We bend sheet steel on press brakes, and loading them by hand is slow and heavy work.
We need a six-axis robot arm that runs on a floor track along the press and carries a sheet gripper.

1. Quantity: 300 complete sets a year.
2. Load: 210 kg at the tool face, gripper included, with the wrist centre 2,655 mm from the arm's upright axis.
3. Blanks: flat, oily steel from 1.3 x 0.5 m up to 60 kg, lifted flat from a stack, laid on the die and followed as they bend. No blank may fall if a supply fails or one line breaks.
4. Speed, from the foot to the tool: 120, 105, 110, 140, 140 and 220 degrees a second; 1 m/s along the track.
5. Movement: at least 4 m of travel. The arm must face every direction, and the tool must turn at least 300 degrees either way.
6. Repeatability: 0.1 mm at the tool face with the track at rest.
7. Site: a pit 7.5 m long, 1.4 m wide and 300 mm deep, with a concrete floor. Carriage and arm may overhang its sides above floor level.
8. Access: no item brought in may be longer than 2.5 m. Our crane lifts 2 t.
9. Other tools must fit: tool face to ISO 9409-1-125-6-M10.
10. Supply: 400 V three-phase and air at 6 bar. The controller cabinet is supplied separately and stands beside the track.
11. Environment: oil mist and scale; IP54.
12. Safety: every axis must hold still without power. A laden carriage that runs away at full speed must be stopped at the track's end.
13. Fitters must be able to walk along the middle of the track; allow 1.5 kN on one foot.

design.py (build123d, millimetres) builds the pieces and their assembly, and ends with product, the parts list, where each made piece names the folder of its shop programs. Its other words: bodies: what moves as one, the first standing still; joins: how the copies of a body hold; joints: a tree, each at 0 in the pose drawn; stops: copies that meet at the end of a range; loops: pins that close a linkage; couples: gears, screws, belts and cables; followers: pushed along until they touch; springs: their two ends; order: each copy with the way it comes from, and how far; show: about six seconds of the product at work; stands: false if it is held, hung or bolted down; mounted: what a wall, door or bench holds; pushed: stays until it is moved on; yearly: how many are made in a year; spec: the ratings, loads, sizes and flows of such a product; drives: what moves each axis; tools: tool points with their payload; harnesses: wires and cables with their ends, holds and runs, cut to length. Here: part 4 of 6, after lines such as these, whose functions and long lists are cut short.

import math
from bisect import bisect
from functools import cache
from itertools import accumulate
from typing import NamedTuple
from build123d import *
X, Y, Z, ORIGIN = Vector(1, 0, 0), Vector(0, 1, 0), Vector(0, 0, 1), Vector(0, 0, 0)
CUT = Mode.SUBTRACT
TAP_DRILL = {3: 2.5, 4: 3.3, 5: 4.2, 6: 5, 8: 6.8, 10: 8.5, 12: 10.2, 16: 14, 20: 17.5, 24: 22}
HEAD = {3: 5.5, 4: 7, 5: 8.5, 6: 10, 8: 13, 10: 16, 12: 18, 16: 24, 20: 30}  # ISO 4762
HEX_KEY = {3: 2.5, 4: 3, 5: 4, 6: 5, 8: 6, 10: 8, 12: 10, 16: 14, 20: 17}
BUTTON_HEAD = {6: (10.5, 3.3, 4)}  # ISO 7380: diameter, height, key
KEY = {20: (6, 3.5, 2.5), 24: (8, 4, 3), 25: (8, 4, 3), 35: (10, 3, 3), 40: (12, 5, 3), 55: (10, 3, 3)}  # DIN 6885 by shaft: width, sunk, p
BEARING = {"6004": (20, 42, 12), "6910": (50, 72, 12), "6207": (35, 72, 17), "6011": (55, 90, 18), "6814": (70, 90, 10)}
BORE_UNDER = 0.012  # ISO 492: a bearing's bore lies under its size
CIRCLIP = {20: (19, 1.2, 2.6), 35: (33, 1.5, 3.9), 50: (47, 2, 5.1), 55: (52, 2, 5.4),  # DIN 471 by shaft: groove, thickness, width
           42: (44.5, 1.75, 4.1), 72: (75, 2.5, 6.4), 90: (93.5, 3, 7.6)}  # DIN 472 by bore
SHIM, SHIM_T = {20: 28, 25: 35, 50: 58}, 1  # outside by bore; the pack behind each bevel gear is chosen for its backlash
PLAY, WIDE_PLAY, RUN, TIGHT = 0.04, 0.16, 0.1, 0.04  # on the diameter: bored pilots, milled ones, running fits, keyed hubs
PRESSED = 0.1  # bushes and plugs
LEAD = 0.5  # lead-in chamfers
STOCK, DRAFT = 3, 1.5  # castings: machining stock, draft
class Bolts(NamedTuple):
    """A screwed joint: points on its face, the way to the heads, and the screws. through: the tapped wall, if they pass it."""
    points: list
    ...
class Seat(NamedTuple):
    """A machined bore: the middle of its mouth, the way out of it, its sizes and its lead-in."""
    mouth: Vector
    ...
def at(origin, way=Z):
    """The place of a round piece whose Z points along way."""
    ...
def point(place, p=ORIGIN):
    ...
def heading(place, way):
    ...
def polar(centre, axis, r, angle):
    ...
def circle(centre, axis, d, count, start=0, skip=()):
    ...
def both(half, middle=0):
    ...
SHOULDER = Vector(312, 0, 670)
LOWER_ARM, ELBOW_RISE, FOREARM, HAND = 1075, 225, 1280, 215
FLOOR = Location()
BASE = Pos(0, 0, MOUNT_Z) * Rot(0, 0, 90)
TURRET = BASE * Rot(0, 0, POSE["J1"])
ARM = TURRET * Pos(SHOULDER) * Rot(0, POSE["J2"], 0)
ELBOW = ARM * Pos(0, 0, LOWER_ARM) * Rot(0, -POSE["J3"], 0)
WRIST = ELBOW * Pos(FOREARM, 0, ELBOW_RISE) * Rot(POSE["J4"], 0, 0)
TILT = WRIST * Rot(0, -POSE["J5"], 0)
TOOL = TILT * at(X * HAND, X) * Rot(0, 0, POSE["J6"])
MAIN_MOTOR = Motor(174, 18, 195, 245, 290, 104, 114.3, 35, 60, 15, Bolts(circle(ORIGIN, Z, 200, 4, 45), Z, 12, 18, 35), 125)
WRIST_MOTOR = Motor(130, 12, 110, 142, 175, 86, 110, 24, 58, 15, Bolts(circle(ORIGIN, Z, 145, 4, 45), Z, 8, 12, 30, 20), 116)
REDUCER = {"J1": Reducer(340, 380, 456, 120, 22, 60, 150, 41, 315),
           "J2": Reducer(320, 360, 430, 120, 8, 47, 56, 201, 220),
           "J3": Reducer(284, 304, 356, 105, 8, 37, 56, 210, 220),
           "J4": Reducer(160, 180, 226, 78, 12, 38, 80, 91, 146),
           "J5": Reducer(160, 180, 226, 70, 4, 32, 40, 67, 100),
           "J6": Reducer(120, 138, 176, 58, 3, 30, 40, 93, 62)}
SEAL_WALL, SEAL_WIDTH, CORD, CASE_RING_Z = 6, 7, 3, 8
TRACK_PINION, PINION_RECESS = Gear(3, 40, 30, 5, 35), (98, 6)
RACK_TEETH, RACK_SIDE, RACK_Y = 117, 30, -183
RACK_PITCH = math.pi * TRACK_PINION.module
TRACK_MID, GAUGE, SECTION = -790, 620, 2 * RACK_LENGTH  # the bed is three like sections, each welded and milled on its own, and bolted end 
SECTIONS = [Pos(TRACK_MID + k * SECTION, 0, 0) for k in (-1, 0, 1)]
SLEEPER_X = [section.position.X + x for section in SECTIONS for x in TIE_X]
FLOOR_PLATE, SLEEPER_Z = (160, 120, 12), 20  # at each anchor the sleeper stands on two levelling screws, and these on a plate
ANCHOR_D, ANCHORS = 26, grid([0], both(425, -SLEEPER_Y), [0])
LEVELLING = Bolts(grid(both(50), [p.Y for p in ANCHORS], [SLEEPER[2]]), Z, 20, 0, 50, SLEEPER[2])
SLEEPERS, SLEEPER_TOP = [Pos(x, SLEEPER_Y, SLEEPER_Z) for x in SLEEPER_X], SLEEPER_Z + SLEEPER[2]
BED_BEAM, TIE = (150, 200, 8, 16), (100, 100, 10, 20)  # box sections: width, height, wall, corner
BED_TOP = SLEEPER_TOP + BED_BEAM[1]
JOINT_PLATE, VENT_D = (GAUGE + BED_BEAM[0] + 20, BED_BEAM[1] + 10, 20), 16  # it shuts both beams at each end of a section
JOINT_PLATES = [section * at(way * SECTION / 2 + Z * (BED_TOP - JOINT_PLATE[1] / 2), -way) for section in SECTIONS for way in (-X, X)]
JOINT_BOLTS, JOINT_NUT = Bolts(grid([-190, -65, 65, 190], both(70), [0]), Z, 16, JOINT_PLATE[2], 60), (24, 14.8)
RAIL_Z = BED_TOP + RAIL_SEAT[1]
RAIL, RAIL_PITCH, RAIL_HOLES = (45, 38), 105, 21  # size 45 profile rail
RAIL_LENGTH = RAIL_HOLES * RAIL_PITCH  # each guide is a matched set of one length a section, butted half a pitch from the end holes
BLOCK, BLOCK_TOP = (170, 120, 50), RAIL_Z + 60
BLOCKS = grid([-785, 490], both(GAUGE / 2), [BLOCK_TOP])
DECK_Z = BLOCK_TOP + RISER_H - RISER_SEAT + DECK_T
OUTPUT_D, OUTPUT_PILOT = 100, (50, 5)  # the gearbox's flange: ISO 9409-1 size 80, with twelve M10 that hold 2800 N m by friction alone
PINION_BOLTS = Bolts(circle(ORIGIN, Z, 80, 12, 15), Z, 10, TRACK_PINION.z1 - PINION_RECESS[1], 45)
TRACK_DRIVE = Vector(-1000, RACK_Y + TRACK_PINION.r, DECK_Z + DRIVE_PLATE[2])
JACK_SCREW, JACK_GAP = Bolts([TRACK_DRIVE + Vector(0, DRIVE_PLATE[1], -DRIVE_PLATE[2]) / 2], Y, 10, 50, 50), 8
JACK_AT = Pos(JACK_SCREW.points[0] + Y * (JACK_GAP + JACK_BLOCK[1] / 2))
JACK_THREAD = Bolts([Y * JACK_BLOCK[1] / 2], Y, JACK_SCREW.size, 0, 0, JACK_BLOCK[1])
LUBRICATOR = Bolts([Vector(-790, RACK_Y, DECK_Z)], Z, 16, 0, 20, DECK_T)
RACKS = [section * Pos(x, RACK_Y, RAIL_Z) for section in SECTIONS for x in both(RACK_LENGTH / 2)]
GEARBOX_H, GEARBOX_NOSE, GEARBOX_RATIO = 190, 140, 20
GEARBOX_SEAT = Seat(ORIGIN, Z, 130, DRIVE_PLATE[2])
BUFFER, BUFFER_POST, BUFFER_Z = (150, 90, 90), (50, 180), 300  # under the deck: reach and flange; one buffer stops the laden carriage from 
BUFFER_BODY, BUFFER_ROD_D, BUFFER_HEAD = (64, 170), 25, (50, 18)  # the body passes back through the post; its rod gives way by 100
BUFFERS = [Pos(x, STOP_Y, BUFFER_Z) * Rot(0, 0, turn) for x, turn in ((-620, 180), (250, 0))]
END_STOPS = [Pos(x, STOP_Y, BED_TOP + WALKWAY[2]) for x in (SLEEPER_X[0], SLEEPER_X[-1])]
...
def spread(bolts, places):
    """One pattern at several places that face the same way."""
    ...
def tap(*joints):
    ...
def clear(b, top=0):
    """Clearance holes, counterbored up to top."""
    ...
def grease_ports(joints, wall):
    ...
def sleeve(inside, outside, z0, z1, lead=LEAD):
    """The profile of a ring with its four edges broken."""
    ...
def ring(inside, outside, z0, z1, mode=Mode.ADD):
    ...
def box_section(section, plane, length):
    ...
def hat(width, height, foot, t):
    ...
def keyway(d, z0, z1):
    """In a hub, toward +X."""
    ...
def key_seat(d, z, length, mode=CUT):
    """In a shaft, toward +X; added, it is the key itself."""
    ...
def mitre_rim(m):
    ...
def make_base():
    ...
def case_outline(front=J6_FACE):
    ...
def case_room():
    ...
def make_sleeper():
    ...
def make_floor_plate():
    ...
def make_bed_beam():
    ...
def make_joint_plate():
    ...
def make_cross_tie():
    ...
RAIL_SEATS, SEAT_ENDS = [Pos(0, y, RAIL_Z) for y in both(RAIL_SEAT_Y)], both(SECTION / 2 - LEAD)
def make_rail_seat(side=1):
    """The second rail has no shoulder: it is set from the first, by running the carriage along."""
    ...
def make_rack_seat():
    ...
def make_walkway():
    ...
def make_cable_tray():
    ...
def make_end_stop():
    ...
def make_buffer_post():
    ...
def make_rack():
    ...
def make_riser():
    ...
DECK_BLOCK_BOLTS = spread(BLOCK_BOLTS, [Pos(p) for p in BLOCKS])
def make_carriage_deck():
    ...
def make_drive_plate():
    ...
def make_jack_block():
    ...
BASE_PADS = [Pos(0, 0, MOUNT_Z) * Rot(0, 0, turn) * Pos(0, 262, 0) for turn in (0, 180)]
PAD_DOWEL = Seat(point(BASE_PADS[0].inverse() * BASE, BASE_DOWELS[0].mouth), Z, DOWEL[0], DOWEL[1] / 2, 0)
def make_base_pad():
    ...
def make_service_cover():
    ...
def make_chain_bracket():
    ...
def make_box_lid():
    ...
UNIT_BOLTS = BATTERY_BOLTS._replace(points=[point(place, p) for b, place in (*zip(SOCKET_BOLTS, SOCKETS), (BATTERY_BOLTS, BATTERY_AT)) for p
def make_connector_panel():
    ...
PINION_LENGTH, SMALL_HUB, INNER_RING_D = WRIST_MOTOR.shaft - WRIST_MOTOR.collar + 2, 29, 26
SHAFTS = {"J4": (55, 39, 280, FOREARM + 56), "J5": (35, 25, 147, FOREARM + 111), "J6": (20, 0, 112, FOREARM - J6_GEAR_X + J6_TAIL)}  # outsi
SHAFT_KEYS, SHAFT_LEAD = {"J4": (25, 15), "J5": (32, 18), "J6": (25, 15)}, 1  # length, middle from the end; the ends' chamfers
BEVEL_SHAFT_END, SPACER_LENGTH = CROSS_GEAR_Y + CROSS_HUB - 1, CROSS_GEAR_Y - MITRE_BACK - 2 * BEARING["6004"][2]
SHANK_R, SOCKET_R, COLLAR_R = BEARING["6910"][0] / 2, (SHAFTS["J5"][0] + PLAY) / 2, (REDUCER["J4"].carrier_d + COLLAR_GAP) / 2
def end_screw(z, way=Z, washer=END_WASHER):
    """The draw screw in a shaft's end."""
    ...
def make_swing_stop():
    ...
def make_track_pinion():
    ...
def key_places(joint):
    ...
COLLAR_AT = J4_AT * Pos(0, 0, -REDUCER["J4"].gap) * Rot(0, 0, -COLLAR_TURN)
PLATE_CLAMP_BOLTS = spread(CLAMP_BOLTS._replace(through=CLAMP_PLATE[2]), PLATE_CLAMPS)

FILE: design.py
AXIS_CLAMP_BOLTS = spread(CLAMP_BOLTS._replace(through=AXIS_PLATE[2]), AXIS_CLAMPS)


def axis_plate_outline():
    return oblong(*AXIS_PLATE[:2], 8, (0, AXIS_PLATE_BOLTS.points[-1].Y + 14 - AXIS_PLATE[1] / 2))


def make_axis_plate():
    with BuildPart() as plate:
        prism(axis_plate_outline(), Plane.XY, -AXIS_PLATE[2], 0)
        clear(AXIS_PLATE_BOLTS)
        tap(AXIS_CLAMP_BOLTS)
    return plate.part


def make_clamp_plate():
    with BuildPart() as plate:
        prism(oblong(*CLAMP_PLATE[:2], 6), Plane.XY, 0, CLAMP_PLATE[2])
        tap(PLATE_CLAMP_BOLTS)
    return plate.part


def make_cable_guard():
    with BuildPart() as guard:
        prism(hat(*GUARD[1:], GUARD_FOOT, GUARD_T), Plane.YZ, *both(GUARD[0] / 2))
        clear(GUARD_BOLTS)
    return guard.part


WRIST_MOTOR_SEATS = [Seat(place.position, -X, WRIST_MOTOR.pilot, MOTOR_PLATE_T) for place in WRIST_MOTORS.values()]

def make_motor_plate():
    with BuildPart() as plate:
        prism(figure(MOTOR_PLATE), Plane.YZ, GEAR_FACE - MOTOR_PLATE_T, GEAR_FACE)
        seat(*WRIST_MOTOR_SEATS, GROMMET)
        bore(PLATE_DOWELS[:1], -X, PLATE_DOWEL[0], MOTOR_PLATE_T)
        with BuildSketch(PLATE_SLOT_PLANE):
            SlotOverall(*PLATE_SLOT)
        extrude(amount=MOTOR_PLATE_T, mode=CUT)
        clear(MOTOR_PLATE_BOLTS, MOTOR_PLATE_T)
        tap(spread(WRIST_MOTOR.bolts, list(WRIST_MOTORS.values())), EJECTOR_BOLTS.moved(EJECTOR_AT), *ELBOW_COVER_BOLTS)
        grease_ports(GREASE["plate"], MOTOR_PLATE_T)
    return plate.part


CHEEK_NOSE, CHEEK_EDGE, CHEEK_HOLLOW = (72, 100), 7, (46, 10)  # the cheek's square end lies flush with the housing: its half width and where it begins; its dished middle
CHEEK_SEAT = Seat(Y * CHEEK_Y, Y, REDUCER["J5"].carrier_d, CHEEK_Y - J5_AT.position.Y)
CHEEK_DOWEL_SEATS = [Seat(s.mouth, Y, s.d, DOWEL[1] - s.depth + 1) for s in DOWEL_SEATS]


def gear_lid_body():
    joint = Plane.XZ.offset(-CASE_Y[1])
    with BuildPart() as body:
        loft([joint.offset(STOCK) * case_outline(), joint.offset(-CASE_LID_T) * oblong(*LID_FACE)], ruled=True)
        fillet(body.faces().sort_by(Axis.Y)[-1].edges(), LID_EDGE)
    return body.part


def gear_lid_core():
    with BuildPart() as core:
        prism(case_room(), Plane.XZ.offset(-CASE_Y[1]), STOCK, -LID_POCKET, 45)
    return core.part


def make_gear_lid():
    with BuildPart() as lid:
        add(gear_lid_body())
        add(gear_lid_core(), mode=CUT)
        block((-100, 200), (CASE_Y[0], CASE_Y[1]), both(100), CUT)
        clear(CASE_LID_BOLTS, CASE_LID_T)
        tap(*GREASE["lid"])
    return lid.part


def wrist_cheek_body():
    (half, root), (r, depth), outer = CHEEK_NOSE, CHEEK_HOLLOW, CHEEK_Y - CHEEK_T
    with BuildSketch() as outline:
        Circle(J5_SEAT_R)
        add(figure([(0, -half), (J6_FACE, -half, 12), (J6_FACE, half, 12), (0, half)]))
        fillet(outline.vertices().filter_by(lambda v: 0 < v.X < root), 40)
    with BuildPart() as body:
        prism(outline.sketch, Plane.XZ, -CHEEK_Y - STOCK, -outer, DRAFT)
        fillet(body.faces().sort_by(Axis.Y)[0].edges(), CHEEK_EDGE)
        turned([(0, 0), (r, 0), (r - depth, depth, 8), (0, depth)], Y * outer, Y, CUT)
    return body.part


def make_wrist_cheek():
    with BuildPart() as cheek:
        add(wrist_cheek_body())
        block(both(200), (CHEEK_Y, 0), both(200), CUT)
        seat(CHEEK_SEAT, *CHEEK_DOWEL_SEATS)
        clear(CARRIER_BOLTS["J5"].moved(J5_AT), CHEEK_T)
        clear(CHEEK_BOLTS, CHEEK_T)
        tap(TORQUE_ARM_BOLTS, HOSE_CLIP_BOLT.moved(CHEEK_CLIP))
    return cheek.part


def make_zero_mark():
    with BuildPart() as plate:
        prism(oblong(*MARK[:2], 1), Plane.XY, 0, MARK[2])
        prism(oblong(*TICK[:2]), Plane.XY, MARK[2] - TICK[2], MARK[2], mode=CUT)
    return plate.part


def make_torque_arm():
    """Keeps the rotary union's ring from turning with the gripper"""
    length, width, t = TORQUE_ARM
    with BuildPart() as arm:
        prism(oblong(length, width, 8, (TORQUE_PIN[0] + 18 - length / 2, 0)), Plane.XZ, CHEEK_T - CHEEK_Y, CHEEK_T - CHEEK_Y + t)
        clear(TORQUE_ARM_BOLTS)
        bore([Vector(TORQUE_PIN[0], CHEEK_Y - CHEEK_T, 0)], -Y, TORQUE_PIN[1] + 0.5, t)
    return arm.part


# ================================================================ gripper
FOOT_SEATS = [s._replace(mouth=s.mouth + Z * UNION_H, way=-Z, depth=depth) for s, depth in ((FLANGE_RECESS, 6.5), (FLANGE_DOWEL, GRIPPER_FOOT[1]))]


def make_gripper_foot():
    with BuildPart() as foot:
        boss([Z * UNION_H], Z, *GRIPPER_FOOT)
        clear(GRIPPER_BOLTS)
        seat(*FOOT_SEATS)
        bore([Z * UNION_H], Z, VENT_D, GRIPPER_FOOT[1])
    return foot.part


def make_gripper_column():
    with BuildPart() as column:
        box_section(COLUMN, Plane.XY.offset(sum(COLUMN_ENDS) / 2), COLUMN_ENDS[1] - COLUMN_ENDS[0])
    return column.part


def make_gripper_beam():
    with BuildPart() as beam:
        box_section(GRIPPER_BEAM, Plane(Z * BEAM_Z, x_dir=Y, z_dir=X), GRIPPER_BEAM_LENGTH)
        tap(spread(WING_BOLTS, WING_SEATS))
    return beam.part


WING_HOLES = [joint.moved(WINGS[1].inverse()) for joint in (WING_BOLTS.moved(WING_SEATS[1]), spread(HEAD_BOLTS, GRIP_HEADS[1]))]
WING_TAPS = MANIFOLD_BOLTS.moved(WINGS[1].inverse() * MANIFOLDS[1])


def make_wing():
    """It carries two heads; turned over, it serves the other side."""
    with BuildPart() as wing:
        prism(figure(WING), Plane.XY, *both(WING_T / 2))
        chamfer(wing.faces().filter_by(Plane.XY).edges(), WING_EDGE)
        prism(figure(WING_WINDOW), Plane.XY, *both(WING_T / 2), mode=CUT)
        for joint in WING_HOLES:
            clear(joint)
        tap(WING_TAPS)
    return wing.part


def head_rebate(side):
    """Two corners of it; it runs out at the inner end and the lower edge."""
    length, width, _ = GRIP_HEAD
    return Vector(side * (length / 2 - HEAD_LUG[0]), HEAD_LUG[1] - width / 2, WING_T), Vector(-side * (length / 2 + 12), -width / 2 - 12, WING_T)


def make_left_head():
    with BuildPart() as head:
        prism(oblong(*GRIP_HEAD[:2], HEAD_CORNER), Plane.XY, 0, GRIP_HEAD[2])
        chamfer(head.faces().filter_by(Plane.XY).edges(), HEAD_EDGE)
        a, b = head_rebate(1)
        prism(oblong(a.X - b.X, a.Y - b.Y, 10, tuple((a + b) / 2)), Plane.XY, 0, WING_T, mode=CUT)
        tap(HEAD_BOLTS)
        tap(CUP_PORTS, HEAD_INLETS[1])
        for p in CUP_PORTS.points:
            blind(p, -Z, TAP_DRILL[CUP_PORTS.size], CUP_PORT_DEPTH)
        blind(HEAD_INLETS[1].points[0], X, *GALLERY)
    return head.part


def make_right_head():
    return mirror(make_left_head(), Plane.YZ)


# ================================================================ bought parts
@cache
def screw(size, length):
    with BuildPart() as part:
        turned([(0, -length), (size / 2 - 0.6, -length), (size / 2, 0.6 - length), (size / 2, 0), (HEAD[size] / 2, 0), (HEAD[size] / 2, size), (0, size)])
        with BuildSketch(Plane.XY.offset(size)):
            RegularPolygon(HEX_KEY[size] / 2, 6, major_radius=False)
        extrude(amount=-0.55 * size, mode=CUT)
    return part.part


@cache
def button_screw(size, length):
    head, height, key = BUTTON_HEAD[size]
    with BuildPart() as part:
        with BuildSketch(Plane.XZ):
            with BuildLine():
                outline = Polyline((0.6 * key, height), (0, height), (0, -length), (size / 2 - 0.6, -length), (size / 2, 0.6 - length), (size / 2, 0), (head / 2, 0), (head / 2, 0.5))
                RadiusArc(outline @ 1, outline @ 0, -size)
            make_face()
        revolve(axis=Axis.Z)
        with BuildSketch(Plane.XY.offset(height)):
            RegularPolygon(key / 2, 6, major_radius=False)
        extrude(amount=-key / 2, mode=CUT)
    return part.part


@cache
def plain_ring(inside_d, outside_d, z0, z1):
    return lathed((inside_d / 2, z0), (outside_d / 2, z0), (outside_d / 2, z1), (inside_d / 2, z1))


def race(name, play):
    d, outside, width = BEARING[name]
    r = (d + 0.42 * (outside - d) + play) / 2
    return [(r, 0), (r, (width - play) / 3), (r + 1, (width - play) / 3), (r + 1, (2 * width + play) / 3), (r, (2 * width + play) / 3), (r, width)]


def inner_ring(name):
    d, _, width = BEARING[name]
    return lathed(((d - BORE_UNDER) / 2, 0), *race(name, 0), ((d - BORE_UNDER) / 2, width))


def outer_ring(name):
    _, outside, width = BEARING[name]
    return lathed((outside / 2, 0), (outside / 2, width), *race(name, RUN)[::-1])


def circlip(d):
    """It tapers from its back to its open ends."""
    floor, t, width = CIRCLIP[d]
    side = math.copysign(width, d - floor)
    with BuildPart() as clip:
        with BuildSketch():
            for (r, x), mode in zip(sorted([(floor / 2, 0), (floor / 2 + 0.7 * side, 0.3 * side)], reverse=True), (Mode.ADD, CUT)):
                with Locations((x, 0)):
                    Circle(r, mode=mode)
        extrude(amount=t)
        block((-d, 0), both(d / 16), (0, t), CUT)
    return clip.part


def shim(d):
    with BuildPart() as pack:
        ring(d + RUN, SHIM[d], -SHIM_T, 0)
        if d in KEY:
            keyway(d, -SHIM_T, 0)
    return pack.part


def dowel(d, length):
    return lathed((0, 0), *sleeve(0, d, 0, length, d / 10)[2:6], (0, length))


def set_screw(size, length):
    with BuildPart() as part:
        turned([(0, -length), (size / 2 - 0.6, -length), (size / 2, 0.6 - length), (size / 2, 0), (0, 0)])
        with BuildSketch():
            RegularPolygon(size / 4, 6, major_radius=False)
        extrude(amount=-size / 2, mode=CUT)
    return part.part


def oil_seal(d, outside, width):
    r, rim = d / 2, outside / 2
    return lathed((r, -width), (r + 2, -width), (r + 2, -2), (rim - 2, -2), (rim - 2, -width), (rim, -width), (rim, 0), (r, 0))


@cache
def o_ring(d, cord=CORD):
    with BuildPart() as part:
        Torus((d + cord) / 2, cord / 2)
    return part.part


def face_groove(d, z, way):
    """Takes an O-ring of that bore, squeezed by a fifth."""
    ring(d - 0.5, d + 7.5, z, z + way * 0.8 * CORD, CUT)


def hex_nut(size, across, height):
    with BuildPart() as part:
        with BuildSketch():
            RegularPolygon(across / 2, 6, major_radius=False)
            Circle(size / 2, mode=CUT)
        extrude(amount=height)
    return part.part


def main_bearing_z(r):
    """Where a reducer's two angular bearings begin, and their width."""
    width = round(r.height / 6)
    return [-r.height + 4, -r.gap - SEAL_WIDTH - 3 - width], width


def main_bearing(joint):
    r = REDUCER[joint]
    return plain_ring(r.carrier_d - 8, r.carrier_d + 8, 0, main_bearing_z(r)[1])


def own_case_bolts(joint):
    return CASE_BOLTS[joint].moved(CASE_AT[joint].inverse())


def reducer_case(joint):
    r, bolts = REDUCER[joint], own_case_bolts(joint)
    with BuildPart() as case:
        turned(sleeve(r.carrier_d + 2, r.body_d - WIDE_PLAY, -r.height - 2, -r.gap - 2, 1))
        ring(r.carrier_d + 2, r.flange_d - PLAY, -r.gap - r.flange_t, -r.gap)
        ring(r.body_d - 1.6 * CORD, r.body_d, *both(2, -r.gap - r.flange_t - CASE_RING_Z), CUT)
        ring(0, r.carrier_d + 2 * SEAL_WALL, -r.gap - SEAL_WIDTH, 0, CUT)
        starts, width = main_bearing_z(r)
        for z in starts:
            ring(0, r.carrier_d + 8, z, z + width, CUT)
        if bolts.way.Z > 0:
            clear(bolts, r.flange_t * (bolts.grip < r.flange_t))
        else:
            tap(bolts)
    return case.part


def input_collar(r):
    return r.input_d + 12, -r.height / 2 - 12, -r.height / 2


def reducer_carrier(joint):
    r, bolts = REDUCER[joint], CARRIER_BOLTS[joint]
    with BuildPart() as carrier:
        turned([(0, -r.height), ((r.carrier_d - PLAY) / 2, -r.height), ((r.carrier_d - PLAY) / 2, -r.gap),
                *[((r.carrier_d - WIDE_PLAY) / 2, z) for z in (-r.gap, -LEAD)], (r.carrier_d / 2 - LEAD, 0), (0, 0)])
        starts, width = main_bearing_z(r)
        for z in starts:
            ring(r.carrier_d - 8 - RUN, r.carrier_d + 8, z - RUN / 2, z + width + RUN / 2, CUT)
        ring(0, r.input_d + RUN, -r.height, 0 if bolts.way.Z < 0 else -14, CUT)
        d, z0, z1 = input_collar(r)
        ring(0, d + 2, z0 - RUN, z1 + RUN, CUT)
        face_groove(r.o_ring, 0, -1)
        if joint == "J1":
            bore(circle(ORIGIN, Z, -2 * SUMP.Y, 3, 90), -Z, SUMP_WAY_D, r.height)
        if joint == "J4":
            ring(0, SLEEVE_FLANGE[0], -SLEEVE_FLANGE[1] / 2, 0, CUT)
        if joint == "J6":
            ring(0, FLANGE_SPIGOT[0], -FLANGE_SPIGOT[1] - 1, 0, CUT)
        if bolts.way.Z > 0:
            tap(bolts)
        else:
            clear(bolts, r.height)
    return carrier.part


J1_INPUT_Z = J1_AT.position.Z - J1_GEAR_Z - 3
J1_INPUT_BOLTS = J1_GEAR_BOLTS.moved(at(Z * (J1_INPUT_Z + 3), -Z))
STUBS = {"J5": (25, J5_AT.position.Y + J5_GEAR_BACK, J5_AT.position.Y + mitre_rim(J5_MITRE)[0][1] + 1),
         "J6": (20, CROSS_X + MITRE_BACK - J6_AT.position.X, CROSS_X + mitre_rim(J6_MITRE)[0][1] + 1 - J6_AT.position.X)}  # input shafts: diameter, shoulder, end


def reducer_input(joint):
    r = REDUCER[joint]
    with BuildPart() as gear:
        ring(0, *input_collar(r))
        if joint == "J1":
            ring(0, r.input_d - PLAY, J1_INPUT_Z, -40)
            ring(0, J1_GEAR.bore, J1_INPUT_Z, 0, CUT)
            tap(J1_INPUT_BOLTS)
        elif joint == "J4":
            ring(0, r.input_d, -r.height, -12)
            ring(0, SHAFTS["J4"][0], -r.height, -14.5, CUT)
            ring(0, 44, -r.height, 0, CUT)
            keyway(SHAFTS["J4"][0], -r.height, -14.5)
        elif joint in STUBS:
            d, shoulder, end = STUBS[joint]
            ring(0, r.input_d, shoulder, -15)
            ring(0, d, end, shoulder)
            block((0, d / 2 + KEY[d][2]), both(KEY[d][0] / 2), (end + 1, shoulder - 2 * SHIM_T))
            tap(end_screw(end, -Z))
        else:
            ring(0, r.input_d, -r.height - 20, -30)
            ring(0, MAIN_MOTOR.shaft_d, -r.height - 20, 22 - r.height, CUT)
            keyway(MAIN_MOTOR.shaft_d, -r.height - 20, 22 - r.height)
    return gear.part


def octagon(side, diagonal):
    a, b = side / 2, diagonal / math.sqrt(2) - side / 2
    return figure([(a, b), (b, a), (-b, a), (-a, b), (-a, -b), (-b, -a), (b, -a), (a, -b)])


@cache
def motor_stator(size):
    m = MOTOR[size]
    with BuildPart() as stator:
        prism(octagon(m.side, 1.3 * m.side), Plane.XY, 0, m.flange)
        prism(octagon(m.side, 0.98 * m.side), Plane.XY, m.flange, m.stator)
        ring(0, m.pilot - WIDE_PLAY, -4, 0)
        ring(0, m.shaft_d + 10 + RUN, -4, m.stator, CUT)
        ring(0, 0.6 * m.side + 1, 30, m.stator - 14, CUT)
        face_groove(m.o_ring, 0, 1)
        clear(m.bolts)
    return stator.part


def rotor_screw(m):
    return end_screw(-m.shaft, -Z, BIG_WASHER if m is MAIN_MOTOR else END_WASHER)


@cache
def motor_rotor(size):
    m = MOTOR[size]
    with BuildPart() as rotor:
        ring(0, m.shaft_d, -m.shaft, 0)
        ring(0, m.shaft_d + 10, -m.collar, m.stator)
        ring(0, 0.6 * m.side, 30 + RUN, m.stator - 14 - RUN)  # magnets
        ring(0, 16, m.stator, m.brake + 14)
        ring(0, 0.6 * m.side, m.stator + 6, m.stator + 11)  # brake disc
        ring(0, 50, m.brake + 12, m.brake + 14)  # code disc
        key_seat(m.shaft_d, -(m.shaft + m.collar) / 2, 36, Mode.ADD)
        tap(rotor_screw(m))
    return rotor.part


def motor_sockets(m):
    """Power and encoder socket: the middle of each and its diameter. A main motor's face -X, a wrist motor's swivel to either side."""
    if m is MAIN_MOTOR:
        return (Vector(-92, 0, m.brake - 25), 28), (Vector(-70, 0, m.brake + 20), 16)
    return (Vector(-76, 0, m.brake - 16), 21), (Vector(-56, 0, m.brake + 14), 16)


def add_socket(m, which):
    middle, d = motor_sockets(m)[which]
    boss([middle], X, d if m is MAIN_MOTOR else d - 4, 22)
    if m is not MAIN_MOTOR:
        boss([middle], Y, d, 32, -16)


@cache
def motor_brake(size):
    m = MOTOR[size]
    with BuildPart() as brake:
        ring(18, 0.9 * m.side, m.stator, m.brake)
        add_socket(m, 0)
        ring(0, 0.6 * m.side + 4, m.stator + 5.7, m.stator + 11.3, CUT)
        ring(0, m.shaft_d + 14, m.stator, m.stator + 1, CUT)
    return brake.part


@cache
def motor_encoder(size):
    m = MOTOR[size]
    with BuildPart() as cap:
        turned([(0, m.brake), (m.cap_d / 2 + 3, m.brake), (m.cap_d / 2, m.encoder, 8), (0, m.encoder)])
        add_socket(m, 1)
        ring(0, 56, m.brake, m.brake + 18, CUT)
    return cap.part


MOTOR = {"main": MAIN_MOTOR, "wrist": WRIST_MOTOR}
PINION_SHOULDER = RAIL_Z + TRACK_PINION.z1 - TRACK_DRIVE.Z
OUTPUT_BOLTS = PINION_BOLTS.moved(at(Z * PINION_SHOULDER, -Z))


def gearbox_housing():
    with BuildPart() as housing:
        turned([(0, -GEARBOX_NOSE), *[((GEARBOX_SEAT.d - WIDE_PLAY) / 2, z) for z in (-GEARBOX_NOSE, 0)], (115, 0), (115, GEARBOX_BOLTS.grip), (80, GEARBOX_BOLTS.grip), (80, GEARBOX_H), (0, GEARBOX_H)])
        prism(octagon(MAIN_MOTOR.side, 1.3 * MAIN_MOTOR.side), Plane.XY, GEARBOX_H - 30, GEARBOX_H)
        for d, z0, z1 in ((OUTPUT_D + RUN, -GEARBOX_NOSE, 26 - GEARBOX_NOSE), (60 + RUN, -GEARBOX_NOSE, GEARBOX_H), (124, 20, 60), (72, 70, 80), (MAIN_MOTOR.pilot, GEARBOX_H - 6, GEARBOX_H)):
            ring(0, d, z0, z1, CUT)
        clear(GEARBOX_BOLTS)
        tap(MAIN_MOTOR.bolts.moved(Pos(Z * GEARBOX_H)))
    return housing.part


def gearbox_output():
    with BuildPart() as shaft:
        for d, z0, z1 in ((OUTPUT_D, PINION_SHOULDER, 25 - GEARBOX_NOSE), (60, PINION_SHOULDER, 30), (120, 20 + RUN, 60 - RUN)):
            ring(0, d, z0, z1)
        ring(0, 24 + RUN, 40, 60, CUT)
        seat(Seat(Z * PINION_SHOULDER, -Z, OUTPUT_PILOT[0], OUTPUT_PILOT[1] + 1))
        tap(OUTPUT_BOLTS)
    return shaft.part


def gearbox_input():
    with BuildPart() as coupling:
        ring(0, 60, 61, GEARBOX_H - 18)
        ring(0, 24, 41, 61)  # sun wheel
        ring(0, 70, 70 + RUN, 80 - RUN)
        ring(0, MAIN_MOTOR.shaft_d, GEARBOX_H - MAIN_MOTOR.shaft - 2, GEARBOX_H, CUT)
        keyway(MAIN_MOTOR.shaft_d, GEARBOX_H - MAIN_MOTOR.shaft - 2, GEARBOX_H)
    return coupling.part


def rail_section(play=0):
    w, h = RAIL[0] / 2 + play, RAIL[1] + play
    half = [(w, 0), (w, 10), (w - 6, 16), (w - 6, 22), (w, 28), (w, h)]
    return figure(half + [(-u, v) for u, v in half[::-1]])


def guide_rail():
    with BuildPart() as rail:
        prism(rail_section(), Plane.YZ, *both(RAIL_LENGTH / 2))
        clear(RAIL_BOLTS, RAIL[1])
    return rail.part


def guide_block():
    with BuildPart() as part:
        prism(oblong(*BLOCK[:2]), Plane.XY, -BLOCK[2], 0)
        prism(rail_section(RUN / 2), Plane(Z * (RAIL_Z - BLOCK_TOP), x_dir=Y, z_dir=X), *both(BLOCK[0]), mode=CUT)
        tap(BLOCK_BOLTS)
    return part.part


SERVICE_PORTS, SWITCH_SOCKET = [Vector(60, y, 32) for y in both(35)], Vector(72, 0, 36)


def service_unit():
    with BuildPart() as unit:
        prism(oblong(120, 180, 10), Plane.XY, 0, SERVICE_BOLTS.grip)
        block((-60, SERVICE_PORTS[0].X), both(55), (0, 70))
        boss([Vector(-28, 0, 70), Vector(30, 0, 70)], Z, 50, 80)
        boss([SWITCH_SOCKET], -X, 14, SWITCH_SOCKET.X - SERVICE_PORTS[0].X)
        clear(SERVICE_BOLTS)
    return unit.part


SOCKET_FRONT, SOCKET_BACK, BATTERY_BACK = 28, -22, -72


def panel_socket(k):
    with BuildPart() as socket:
        prism(oblong(44, SOCKET_SPANS[k] + 11, 4), Plane.XY, 0, SOCKET_BOLTS[k].grip)
        prism(oblong(43, SOCKET_SPANS[k] - 10, 6), Plane.XY, 0, SOCKET_FRONT)
        prism(oblong(SOCKET_W - 1, SOCKET_CUTS[k] - 1, 3), Plane.XY, SOCKET_BACK, 0)
        clear(SOCKET_BOLTS[k])
    return socket.part


def battery_case():
    with BuildPart() as case:
        prism(oblong(98, 82, 6), Plane.XY, 0, BATTERY_BOLTS.grip)
        prism(oblong(BATTERY_CASE - 1, BATTERY_CASE - 1, 10), Plane.XY, BATTERY_BACK, 16)
        clear(BATTERY_BOLTS)
    return case.part


def clamp_half(d):
    with BuildPart() as half:
        prism(oblong(*CLAMP[:2], 6), Plane.XY, 0, CLAMP[2])
        bore([Vector(-CLAMP[0], 0, CLAMP[2])], X, d, 2 * CLAMP[0])
        clear(CLAMP_BOLTS)
    return half.part


def clamp_cover():
    with BuildPart() as cover:
        prism(oblong(*CLAMP[:2], 6), Plane.XY, 2 * CLAMP[2], CLAMP_BOLTS.grip)
        clear(CLAMP_BOLTS)
    return cover.part


def energy_chain():
    (fixed, _, low), (moving, _, high) = (point(place, Z * CLAMP[2]) for place in (CHAIN_ENDS[0], CHAIN_BRACKET_AT * CHAIN_CLAMP))
    fixed, moving, r = fixed + 16, CHAIN_ENDS[1].position.X + 16, (high - low) / 2
    bend = Pos(CHAIN_BEND_X, CHAIN_Y, low + r)
    with BuildPart() as chain:
        for (width, height), mode in ((CHAIN, Mode.ADD), (CHAIN_ROOM, CUT)):
            for x, z in ((fixed, low), (moving, high)):
                block((x, CHAIN_BEND_X), both(width / 2, CHAIN_Y), both(height / 2, z), mode)
            revolve(bend * (Plane.YZ * oblong(width, height, 0, (0, r))), Axis(bend.position, Y), 180, mode=mode)
        links = [bend * Rot(0, angle, 0) * Pos(0, 0, r) for angle in range(18, 180, 36)]
        links += [Pos(CHAIN_BEND_X - (k + 0.5) * CHAIN_PITCH, CHAIN_Y, z) for x, z in ((fixed, low), (moving, high)) for k in range(int((CHAIN_BEND_X - x) / CHAIN_PITCH))]
        with Locations(*links):
            Box(60, CHAIN_ROOM[0], CHAIN[1] + 12, mode=CUT)
        for place in CHAIN_ENDS:
            prism(oblong(44, CHAIN[0], 0, (10, 0)), Plane(place), 0, CHAIN_BOLTS.grip)
            clear(CHAIN_BOLTS.moved(place))
    return chain.part


def clip_eye(d):
    return Vector(0, 10 + d / 2, CLIP_WALL + d / 2)


def loop_clip(d, bolt):
    with BuildPart() as clip:
        prism(oblong(14, d + 24, 4, (0, d / 2 + 4)), Plane.XY, 0, bolt.grip)
        bore([clip_eye(d)], X, d, 20, -10)
        clear(bolt)
    return clip.part


UNION_OUTLETS, UNION_INLET = [polar(Z * (UNION_H - 7), Z, UNION_D / 2 + 10, a) for a in (240, 300)], polar(Z * 20, Z, UNION_RING / 2 + 14, 215)

def union_rotor():
    with BuildPart() as rotor:
        ring(0, UNION_D, 0, UNION_H)
        ring(UNION_D - 8, UNION_RING, 4 - RUN, 34 + RUN, CUT)
        ring(0, FLANGE_RECESS.d - PLAY, -6, UNION_H + 6)
        boss([FLANGE_DOWEL.mouth], Z, FLANGE_DOWEL.d - PLAY / 2, UNION_H + 16, -8)
        for port in UNION_OUTLETS:
            boss([port], Vector(-port.X, -port.Y, 0).normalized(), 12, 14)
        clear(GRIPPER_BOLTS)
    return rotor.part


def union_ring():
    with BuildPart() as stator:
        ring(UNION_D - 8 + RUN, UNION_RING, 4, 34)
        boss([Z * (TORQUE_PIN[0] - HAND)], -X, TORQUE_PIN[1], 76, 90)
        boss([UNION_INLET], Vector(-UNION_INLET.X, -UNION_INLET.Y, 0).normalized(), 15, 18)
    return stator.part


def suction_cup():
    r, stem = CUP_D / 2, CUP_PORTS.size / 2
    return lathed((0, -CUP_PORTS.length), (stem, -CUP_PORTS.length), (stem, 0), (20, 0), (20, 5), (r - 6, 11), (22, 17), (r, CUP_H - 2), (r, CUP_H), (r - 3, CUP_H), (18, CUP_H - 7), (0, CUP_H - 7))


def holding_valve():
    (d, height), b = HOLDING_VALVE, HEAD_INLETS[1]
    return lathed((0, -b.length), (b.size / 2, -b.length), (b.size / 2, 0), (d / 2, 0), (d / 2, height, 2), (0, height))


def bolted_block(size, bolts):
    with BuildPart() as part:
        prism(oblong(*size[:2], 3), Plane.XY, 0, size[2])
        clear(bolts)
    return part.part


def grommet(hole, bore_d):
    r, b = hole.d / 2, bore_d / 2
    return lathed((b, 4), (r + 4, 4), (r + 4, 0), (r, 0), (r, -hole.depth), (r + 2, -hole.depth), (r - 1, -hole.depth - 5), (b, -hole.depth - 5))


def lubricator():
    r, tip = LUBRICATOR.size / 2, RAIL_Z + RACK_SIDE + 1 - DECK_Z
    return lathed((0, tip), (6, tip), (6, tip + 25), (4, tip + 25), (4, -LUBRICATOR.length), (r, -LUBRICATOR.length), (r, 0), (14, 0), (30, 20), (30, 110, 6), (0, 110))


def track_buffer():
    """With its rod out."""
    (d, back), (head_d, head_t), rod, front, tip = BUFFER_BODY, BUFFER_HEAD, BUFFER_ROD_D / 2, BUFFER_BOLTS.grip, BUFFER[0]
    with BuildPart() as buffer:
        prism(oblong(*BUFFER[1:], 6), Plane.YZ, 0, front)
        turned([(0, -back), (d / 2, -back), (d / 2, front), (rod, front), (rod, tip - head_t), (head_d / 2, tip - head_t), (head_d / 2, tip), (0, tip)], ORIGIN, X)
        clear(BUFFER_BOLTS)
    return buffer.part


def core_plug(hole, height, t):
    r = (hole + PRESSED) / 2
    return lathed((0, -height), (r, -height, 2), (r, 0), (r - t, 0), (r - t, t - height), (0, t - height))


def grease_nipple():
    return lathed((0, -6), (3, -6), (3, 0), (4.5, 0), (4.5, 4), (2.4, 5), (3.2, 8), (2, 10), (0, 10))


def outlet_plug(size):
    """With its bonded seal."""
    r = size / 2
    with BuildPart() as plug:
        turned([(0, -size), (r - 0.6, -size), (r, 0.6 - size), (r, 0), (r + 3, 0), (r + 3, 5, 1), (0, 5)])
        with BuildSketch(Plane.XY.offset(5)):
            RegularPolygon(size / 4, 6, major_radius=False)
        extrude(amount=-5, mode=CUT)
    return plug.part


def air_inlet():
    r = AIR_INLET_D / 2
    return lathed((0, -24), (r, -24), (r, 0), (12, 0), (12, 6), (9, 6), (9, 20), (0, 20))


# ================================================================ where everything stands
def meshed(place, teeth, mate, mate_teeth):
    """A gear's place, turned about its axis so that a gap meets its mate's tooth."""
    here, there = (point(a.inverse(), point(b, Z * 50)) for a, b in ((place, mate), (mate, place)))
    own, other = (math.degrees(math.atan2(p.Y, p.X)) for p in (here, there))
    sense = math.copysign(1, heading(place, Z.cross(here)).dot(heading(mate, Z.cross(there))))
    return place * Rot(0, 0, own - sense * (other * mate_teeth - 180) / teeth)


def turned_with(place, gear):
    """A place on the gear's axis, turned so that its key lies in the gear's keyway."""
    return Plane(place.position, x_dir=heading(gear, X), z_dir=heading(place, Z)).location


def up(z):
    return Pos(0, 0, z)


def down(z):
    return at(Z * z, -Z)


AXES = list(REDUCER)
LEVELLERS = spread(LEVELLING, SLEEPERS).points
CASE_LINK = dict(zip(AXES, (TURRET, TURRET, ELBOW, ELBOW, WRIST, TILT)))
CASE = {j: CASE_LINK[j] * CASE_AT[j] for j in AXES}
CARRIER = {j: link * CARRIER_AT[j] for j, link in zip(AXES, (BASE, ARM, ARM, WRIST, TILT, TOOL))}
GEARBOX = Pos(TRACK_DRIVE)
STATOR = {"J1": TURRET * J1_MOTOR, "J2": TURRET * J2_MOTOR, "J3": ELBOW * J3_MOTOR, "Track": GEARBOX * up(GEARBOX_H) * Rot(0, 0, -90),
          **{j: ELBOW * place for j, place in WRIST_MOTORS.items()}}
MAIN, SMALL = ["J1", "J2", "J3", "Track"], list(WRIST_MOTORS)

NECK = WRIST * at(ORIGIN, -X)
RACK_PHASE = math.degrees((TRACK_MID - TRACK_DRIVE.X) % RACK_PITCH / TRACK_PINION.r)
CENTRE_GEAR = TURRET * up(J1_GEAR_Z)
SHAFT_GEAR = {j: WRIST * at(X * (x - FOREARM), X) for j, x in zip(SMALL, (J4_GEAR_X, J5_GEAR_X, J6_GEAR_X))}
PINION = {"J1": meshed(STATOR["J1"] * down(-MAIN_MOTOR.collar), J1_PINION.teeth, CENTRE_GEAR, J1_GEAR.teeth), "Track": GEARBOX * Rot(0, 0, RACK_PHASE) * down(PINION_SHOULDER),
          **{j: meshed(STATOR[j] * down(-WRIST_MOTOR.collar), pinion.teeth, SHAFT_GEAR[j], gear.teeth)
             for j, pinion, gear in zip(SMALL, (J4_PINION, J5_PINION, J6_PINION), (J4_GEAR, J5_GEAR, J6_GEAR))}}
ROTOR = {j: turned_with(place, PINION[j]) if j in ("J1", *SMALL) else place for j, place in STATOR.items()}
J5_BEVEL = meshed(WRIST * at(ORIGIN, -Y), J5_MITRE.teeth, NECK, J5_MITRE.teeth)
INNER_CROSS = meshed(WRIST * at(ORIGIN, Y), J6_MITRE.teeth, NECK, J6_MITRE.teeth)
CARTRIDGE = TILT * at(X * CROSS_X, Y)
OUTER_CROSS = meshed(CARTRIDGE, CROSS_GEARS[1].teeth, INNER_CROSS, CROSS_GEARS[0].teeth)
J6_BEVEL = meshed(TILT * at(X * CROSS_X, X), J6_MITRE.teeth, OUTER_CROSS, J6_MITRE.teeth)
INPUT = {j: turned_with(CASE[j], gear) for j, gear in zip(AXES, (CENTRE_GEAR, ROTOR["J2"], ROTOR["J3"], NECK, J5_BEVEL, J6_BEVEL))}

SMALL_TOE, BIG_TOE = mitre_rim(J6_MITRE)[0][1], mitre_rim(J5_MITRE)[0][1]
END_WASHERS = {"J4 rotor": [PINION["J4"] * up(PINION_LENGTH)], "J5 rotor": [PINION["J5"] * up(PINION_LENGTH)], "J6 rotor": [PINION["J6"] * up(PINION_LENGTH)],
               "J5 input": [J5_BEVEL * down(BIG_TOE)], "J6 input": [J6_BEVEL * down(SMALL_TOE)],
               "inner cross shaft": [INNER_CROSS * up(BEVEL_SHAFT_END + 1)], "outer cross shaft": [OUTER_CROSS * up(BEVEL_SHAFT_END + 1)]}
WASHERS = [p for places in END_WASHERS.values() for p in places]
J1_WASHER = PINION["J1"] * up(J1_PINION.z1)
CROSS_BEARINGS = [MITRE_BACK, CROSS_GEAR_Y - BEARING["6004"][2]]
BEVEL_SHAFTS = [INNER_CROSS, OUTER_CROSS, NECK]
SPACERS = [shaft * up(MITRE_BACK + BEARING["6004"][2]) for shaft in BEVEL_SHAFTS]
LOCATING = {name: WRIST * at(X * (x - FOREARM), X) for name, x in SHAFT_BEARING.values()}
BEARINGS = {"6004": [*[shaft * up(z) for shaft in BEVEL_SHAFTS for z in CROSS_BEARINGS], LOCATING["6004"]], "6207": [LOCATING["6207"]], "6011": [LOCATING["6011"]],
            "6910": [NECK * up(z) for z in SLEEVE_BEARINGS], "6814": [WRIST * at(Y * JOURNAL_SLEEVE[1], Y)]}
SMALL_KEYS = [*[NECK * up(z) for z in key_places("J6")], *[shaft * up(BEVEL_SHAFT_END - SHAFT_KEYS["J6"][1]) for shaft in BEVEL_SHAFTS]]
GREASE_PLUGS = [CASE_LINK[j] * at(b.points[0] - b.way * PLUG_SUNK, b.way) for j, ports in PLUG_PORTS.items() for b in ports]
EYE_AT = BARREL * at(Z * ROD_LINE.length, X)
BUSHES = [*[BARREL * at(s.mouth, s.way) for s in TRUNNION_SEATS], EYE_AT * up(EYE[1] / 2), EYE_AT * down(-EYE[1] / 2)]
TRACK_CLAMPS = [TRAY_PLATE_AT * PLATE_CLAMPS[0], CHAIN_BRACKET_AT * CHAIN_CLAMP, *DECK_CLAMPS]
ARM_CLAMPS = [BASE * BASE_CLAMP, *[TURRET * AXIS_PLATE_AT * p for p in AXIS_CLAMPS], *[TURRET * p for p in TURRET_CLAMPS], ARM * HUB_PLATE_AT * HUB_CLAMP, ARM * ARM_CLAMP, ELBOW * FOREARM_CLAMP]
CLAMPS = TRACK_CLAMPS + ARM_CLAMPS
CLAMP_BODIES = ["bed", *["carriage"] * 4, *["turret"] * 4, *["lower arm"] * 2, "forearm"]
CLIPS = [*[ELBOW * p for p in HOSE_CLIPS], ELBOW * COLLAR_AT * COLLAR_CLIP, TILT * CHEEK_CLIP]
NIPPLE_PLACES, OUTLETS = ([link * at(b.points[0], b.way) for link, b in zip((TURRET, TURRET, ELBOW, ELBOW, TILT), ports)] for ports in zip(*GREASE.values()))
PINS = [*[TURRET * p for p in TRUNNION_PINS], ARM * ROD_PIN_AT]
NIPPLE_PLACES += [pin * up(PIN_HEAD[1]) for pin in PINS]
HOLE_PLUGS = [ELBOW * at((p.X, way.Y * y, p.Z), way) for way in (Y, -Y) for p, y in zip(FOREARM_TOOLING, KEEL_PLUG_Y)] + [ELBOW * at(p + X * HOLE_PLUG_H, -X) for p in BULKHEAD_HOLES]
HEAD_PLACES = [TOOL * head for heads in GRIP_HEADS.values() for head in heads]
CUPS = [head * Pos(p) for head in HEAD_PLACES for p in CUP_PORTS.points]
HOLDING_VALVES = [TOOL * head * at(b.points[0], b.way) for side, b in HEAD_INLETS.items() for head in GRIP_HEADS[side]]
PANEL_PLACE, UNION_PLACE = BASE * PANEL_AT, TILT * at(X * HAND, X)
STOP_PINS, ELBOW_STOP_AT = [TURRET * at(s.mouth, s.way) for s in (J1_STOP, *J2_STOPS)], ELBOW * at(J3_STOP.mouth, Y)
SWING_AT = BASE * at((J1_STOP_R, 0, SWING_Z), X) * Rot(0, 0, 90 - SWING)
GUIDE_AT = BARREL * up(BARREL_Z[1] + BARREL_LID_T)


def mark(link, spot, out, tick):
    return link * Plane(spot, x_dir=tick, z_dir=out).location


def hub_marks(joint, link, centre, hub, way):
    """On the reducer's face and on the lower arm's pad beside it."""
    r, foot = REDUCER[joint].carrier_d / 2 + HUB_PAD[0], ARM_Y - 4 - STOCK
    slope = (way * HUB_PAD[1] + Y * (HUB_PAD[2] - foot)).normalized()
    return [(f"{joint} reducer case-1", mark(link, centre + way * (r + 8) + Y * (ARM_Y - REDUCER[joint].gap), Y, way)),
            ("Lower arm-1", mark(ARM, hub + way * r + Y * foot + slope * 10, slope.cross(way.cross(Y)), slope))]


RIM = {j: (r.flange_d - PLAY) / 2 for j, r in REDUCER.items()}
MARKS = [("Rack seat-3", mark(FLOOR, (BLOCKS[2].X, BLOCKS[2].Y - BLOCK[1] / 2 - 7, RAIL_Z), Z, Y)), ("Guide block-3", mark(FLOOR, BLOCKS[2] - Vector(0, BLOCK[1] / 2, BLOCK[2] - 7), -Y, Z)),
         ("Base-1", mark(BASE, (RIM["J1"] - 9, 0, BASE_TOP), Z, X)), ("J1 reducer case-1", mark(TURRET, (RIM["J1"], 0, DRUM_Z - REDUCER["J1"].flange_t + 7), X, Z)),
         *hub_marks("J2", TURRET, SHOULDER, ORIGIN, polar(ORIGIN, Y, 1, -11.25)), *hub_marks("J3", ELBOW, ORIGIN, ELBOW_AXIS, polar(ORIGIN, Y, 1, 11.25)),
         ("Wrist collar-1", mark(ELBOW * COLLAR_AT * Rot(0, 0, COLLAR_TURN), (0, COLLAR_R + 9, COLLAR_L), Z, Y)), ("Wrist body-1", mark(WRIST, (WRIST_BACK + COLLAR_JOURNAL + 8, 0, REDUCER["J4"].carrier_d / 2 + STOCK), Z, X)),
         ("J5 reducer case-1", mark(WRIST, (-RIM["J5"], CHEEK_Y + 9, 0), -X, Y)), ("Wrist cheek-1", mark(TILT * Pos(-J5_SEAT_R, CHEEK_Y + STOCK) * Rot(0, 0, DRAFT), -Y * (STOCK + 7), -X, Y)),
         ("J6 reducer case-1", mark(UNION_PLACE, (0, RIM["J6"], -FLANGE_T - 10), Y, Z)), ("Tool flange-1", mark(TOOL, (0, FLANGE_D / 2, 8 - FLANGE_T), Y, Z))]

BUTTON_SCREWS = "Left cover screw", "Right cover screw"  # the elbow cover's have low heads, which pass the lower arm
# screws by name: their body (or one for each place), their pattern, and the places of the pattern
SCREWS = {"Joint screw": ("bed", JOINT_BOLTS, JOINT_PLATES[2::2]),
          "Rail screw": ("bed", RAIL_BOLTS, [section * rail for rail in RAILS for section in SECTIONS]),
          "Rack screw": ("bed", RACK_BOLTS, RACKS),
          "End stop screw": ("bed", END_STOP_BOLTS, END_STOPS),
          "Walkway screw": ("bed", WALKWAY_BOLTS, [section * up(BED_TOP) for section in SECTIONS]),
          "Buffer screw": ("carriage", BUFFER_BOLTS, BUFFERS),
          "Block screw": ("carriage", DECK_BLOCK_BOLTS, [FLOOR]),
          "Gearbox screw": ("carriage", GEARBOX_BOLTS, [GEARBOX]),
          "Drive plate screw": ("carriage", DRIVE_BOLTS, [GEARBOX]),
          "Jack screw": ("carriage", JACK_SCREW, [FLOOR]),
          "Service unit screw": ("carriage", SERVICE_BOLTS, [SERVICE_UNIT_AT]),
          "Service cover screw": ("carriage", SERVICE_COVER_BOLTS, [SERVICE_AT]),
          "Chain bracket screw": ("carriage", CHAIN_BRACKET_BOLTS, [CHAIN_BRACKET_AT]),
          "Chain screw": (["bed", "carriage"], CHAIN_BOLTS, CHAIN_ENDS),
          "Base screw": ("carriage", BASE_BOLTS, [BASE]),
          "Box lid screw": ("carriage", BOX_LID_BOLTS, [BASE]),
          "Panel screw": ("carriage", PANEL_BOLTS, [PANEL_PLACE]),
          "Socket screw": ("carriage", UNIT_BOLTS, [PANEL_PLACE]),
          "Earth screw": ("carriage", EARTH_BOLT, [PANEL_PLACE]),
          "Earth bar screw": ("carriage", EARTH_BAR_BOLTS, [BASE * EARTH_BAR_AT]),
          "Earth strap screw": ("carriage", STRAP_BOLT, [BASE * BASE_STRAP, DECK_STRAP]),
          "Bed earth screw": ("bed", BED_EARTH_BOLT, [FLOOR]),
          "Board screw": ("carriage", Bolts(BOARD_HOLES, Z, 3, BOARD[2], 8), [PANEL_PLACE * BOARD_AT]),
          "Tube screw": ("carriage", TUBE_BOLTS, [BASE * Pos(J1_AT.position)]),
          "Centre gear screw": ("J1 input", J1_GEAR_BOLTS, [CENTRE_GEAR]),
          **{f"{j} case screw": (body, CASE_BOLTS[j], [CASE_LINK[j]]) for j, body in zip(AXES, ("turret", "turret", "forearm", "forearm", "wrist", "hand"))},
          **{f"{j} carrier screw": (body, CARRIER_BOLTS[j], [CARRIER[j]]) for j, body in zip(AXES, ("carriage", "lower arm", "lower arm", "wrist", "hand", "tool"))},
          "Main motor screw": (["turret", "turret", "forearm", "carriage"], MAIN_MOTOR.bolts, [STATOR[j] for j in MAIN]),
          "Wrist motor screw": ("forearm", WRIST_MOTOR.bolts, [STATOR[j] for j in SMALL]),
          "Motor cover screw": (["turret", "turret", "forearm"], COVER_BOLTS, [STATOR[j] for j in MAIN[:3]]),
          "Fork pocket screw": ("turret", FORK_BOLTS, [TURRET * p for p in FORK_POCKETS]),
          "Pin screw": (["turret", "turret", "lower arm"], PIN_BOLTS, PINS),
          "Barrel lid screw": ("barrel", BARREL_BOLTS, [BARREL * up(BARREL_Z[1])]),
          "Barrel cap screw": ("barrel", BARREL_CAP_BOLTS, [BARREL * down(BARREL_Z[0])]),
          "Piston screw": ("rod", PISTON_BOLT, [BARREL * up(PISTON_Z)]),
          "Axis plate screw": ("turret", AXIS_PLATE_BOLTS, [TURRET * AXIS_PLATE_AT]),
          "Hub plate screw": ("lower arm", HUB_PLATE_BOLTS, [ARM * HUB_PLATE_AT]),
          "Guard screw": ("lower arm", GUARD_BOLTS, [ARM * GUARD_AT]),
          "Clamp screw": (CLAMP_BODIES, CLAMP_BOLTS, CLAMPS),
          "Clip screw": ([*["forearm"] * 3, "hand"], HOSE_CLIP_BOLT, CLIPS),

          "Branch clip screw": ("turret", BRANCH_CLIP_BOLT, [TURRET * BRANCH_CLIP]),
          "Motor plate screw": ("forearm", MOTOR_PLATE_BOLTS, [ELBOW]),
          "Left cover screw": ("forearm", ELBOW_COVER_BOLTS[0], [ELBOW]),
          "Right cover screw": ("forearm", ELBOW_COVER_BOLTS[1], [ELBOW]),
          "Draw screw": ([body for body, places in END_WASHERS.items() for _ in places], end_screw(-1), WASHERS),
          "Pinion screw": ("J1 rotor", end_screw(-1, Z, BIG_WASHER), [J1_WASHER]),
          "Track pinion screw": ("track pinion", PINION_BOLTS, [PINION["Track"]]),
          "Cartridge screw": ("hand", CARTRIDGE_BOLTS, [CARTRIDGE]),
          "Gear lid screw": ("hand", CASE_LID_BOLTS, [TILT]),
          "Cheek screw": ("hand", CHEEK_BOLTS, [TILT]),
          "Torque arm screw": ("hand", TORQUE_ARM_BOLTS, [TILT]),
          "Gripper screw": ("tool", GRIPPER_BOLTS, [TOOL]),
          "Wing screw": ("tool", WING_BOLTS, [TOOL * p for p in WING_SEATS]),
          "Head screw": ("tool", HEAD_BOLTS, HEAD_PLACES),
          "Valve screw": ("tool", MANIFOLD_BOLTS, [TOOL * p for p in MANIFOLDS]),
          "Ejector screw": ("forearm", EJECTOR_BOLTS, [ELBOW * EJECTOR_AT])}


def each(places, piece):
    return [place * piece for place in places]


def halves(clamps):
    return [place * half for place in clamps for half in (FLOOR, down(2 * CLAMP[2]))]


def screws(name):
    _, b, places = SCREWS[name]
    return each([place * at(p + b.way * b.grip, b.way) for place in places for p in b.points], (button_screw if name in BUTTON_SCREWS else screw)(b.size, b.length))


def shaft_key(joint):
    with BuildPart() as key:
        key_seat(SHAFTS[joint][0], 0, SHAFT_KEYS[joint][0], Mode.ADD)
    return key.part


def main_bearings(joint):
    return each([CASE[joint] * up(z) for z in main_bearing_z(REDUCER[joint])[0]], main_bearing(joint))


def reducer_seal(joint):
    r = REDUCER[joint]
    return CASE[joint] * up(-r.gap) * oil_seal(r.carrier_d, r.carrier_d + 2 * SEAL_WALL, SEAL_WIDTH)


def case_o_ring(joint):
    r = REDUCER[joint]
    return CASE[joint] * up(-r.gap - r.flange_t - CASE_RING_Z) * o_ring(r.body_d - 5)


def carrier_o_ring(joint):
    return CARRIER[joint] * up(-0.4 * CORD) * o_ring(REDUCER[joint].o_ring)


if __name__ == "__main__":
    assembly = Compound(children=[
        *each(SLEEPERS, make_sleeper()),  # Sleeper
        *each([sleeper * Pos(p - Z * SLEEPER_Z) for sleeper in SLEEPERS for p in ANCHORS], make_floor_plate()),  # Floor plate
        *each([Pos(p.X, p.Y, FLOOR_PLATE[2] + LEVELLING.length) for p in LEVELLERS], set_screw(LEVELLING.size, LEVELLING.length)),  # Levelling screw
        *each([Pos(p) for p in LEVELLERS], hex_nut(LEVELLING.size, 30, 10)),  # Levelling nut
        *each([section * Pos(0, y, BED_TOP - BED_BEAM[1] / 2) for section in SECTIONS for y in both(GAUGE / 2)], make_bed_beam()),  # Bed beam
        *each(JOINT_PLATES, make_joint_plate()),  # Joint plate
        *each([plate * Pos(p + Z * JOINT_PLATE[2]) for plate in JOINT_PLATES[1:-1:2] for p in JOINT_BOLTS.points], hex_nut(JOINT_BOLTS.size, *JOINT_NUT)),  # Joint nut
        *each([Pos(x, 0, BED_TOP - TIE[1] / 2) for x in SLEEPER_X], make_cross_tie()),  # Cross tie
        *each([section * RAIL_SEATS[0] for section in SECTIONS], make_rack_seat()),  # Rack seat
        *each([section * RAIL_SEATS[1] for section in SECTIONS], make_rail_seat()),  # Rail seat
        *each(SCREWS["Walkway screw"][2], make_walkway()),  # Walkway
        *each([section * Pos(0, TRAY_Y, SLEEPER_TOP) for section in SECTIONS], make_cable_tray()),  # Cable tray
        *each(GUIDE_RAILS, guide_rail()),  # Guide rail
        *each(RACKS, make_rack()),  # Rack
        *each(END_STOPS, make_end_stop()),  # End stop
        *each(BUFFERS, make_buffer_post()),  # Buffer post
        *each(BUFFERS, track_buffer()),  # Track buffer
        *each([Pos(p) for p in BLOCKS], guide_block()),  # Guide block
        *each([Pos(p) for p in BLOCKS], make_riser()),  # Riser
        FLOOR * make_carriage_deck(),  # Carriage deck-1
        *each(BASE_PADS, make_base_pad()),  # Base pad
        *each([pad * Pos(PAD_DOWEL.mouth - Z * PAD_DOWEL.depth) for pad in BASE_PADS], dowel(*DOWEL)),  # Base dowel
        GEARBOX * make_drive_plate(),  # Drive plate-1
        *each([GEARBOX * Pos(p.X, p.Y) for p in DRIVE_BOLTS.points], plain_ring(*DRIVE_WASHER[:2], 0, DRIVE_WASHER[2])),  # Drive plate washer
        JACK_AT * make_jack_block(),  # Jack block-1
        JACK_AT * at(JACK_THREAD.points[0], Y) * hex_nut(10, 16, 8.4),  # Jack nut-1
        Pos(LUBRICATOR.points[0]) * lubricator(),  # Rack lubricator-1
        GEARBOX * gearbox_housing(),  # Track gearbox-1
        GEARBOX * Rot(0, 0, RACK_PHASE) * gearbox_output(),  # Track gearbox output-1
        turned_with(GEARBOX, ROTOR["Track"]) * gearbox_input(),  # Track gearbox input-1
        PINION["Track"] * make_track_pinion(),  # Track pinion-1
        SERVICE_UNIT_AT * service_unit(),  # Air service unit-1
        SERVICE_AT * make_service_cover(),  # Service cover-1
        CHAIN_BRACKET_AT * make_chain_bracket(),  # Chain bracket-1
        FLOOR * energy_chain(),  # Energy chain-1
        BASE * make_base(),  # Base-1
        SWING_AT * make_swing_stop(),  # Swing stop-1
        BASE * at(SWING_PIVOT, -X) * dowel(*SWING_PIN),  # Swing pin-1
        BASE * at(GLAND.mouth, GLAND.way) * grommet(GLAND, BASE_BUNDLE_D),  # Box gland-1
        BASE * make_box_lid(),  # Box lid-1
        BASE * EARTH_BAR_AT * bolted_block(EARTH_BAR, EARTH_BAR_BOLTS),  # Earth bar-1
        PANEL_PLACE * make_connector_panel(),  # Connector panel-1
        PANEL_PLACE * SOCKETS[0] * panel_socket(0),  # Power socket-1
        PANEL_PLACE * SOCKETS[1] * panel_socket(1),  # Signal socket-1
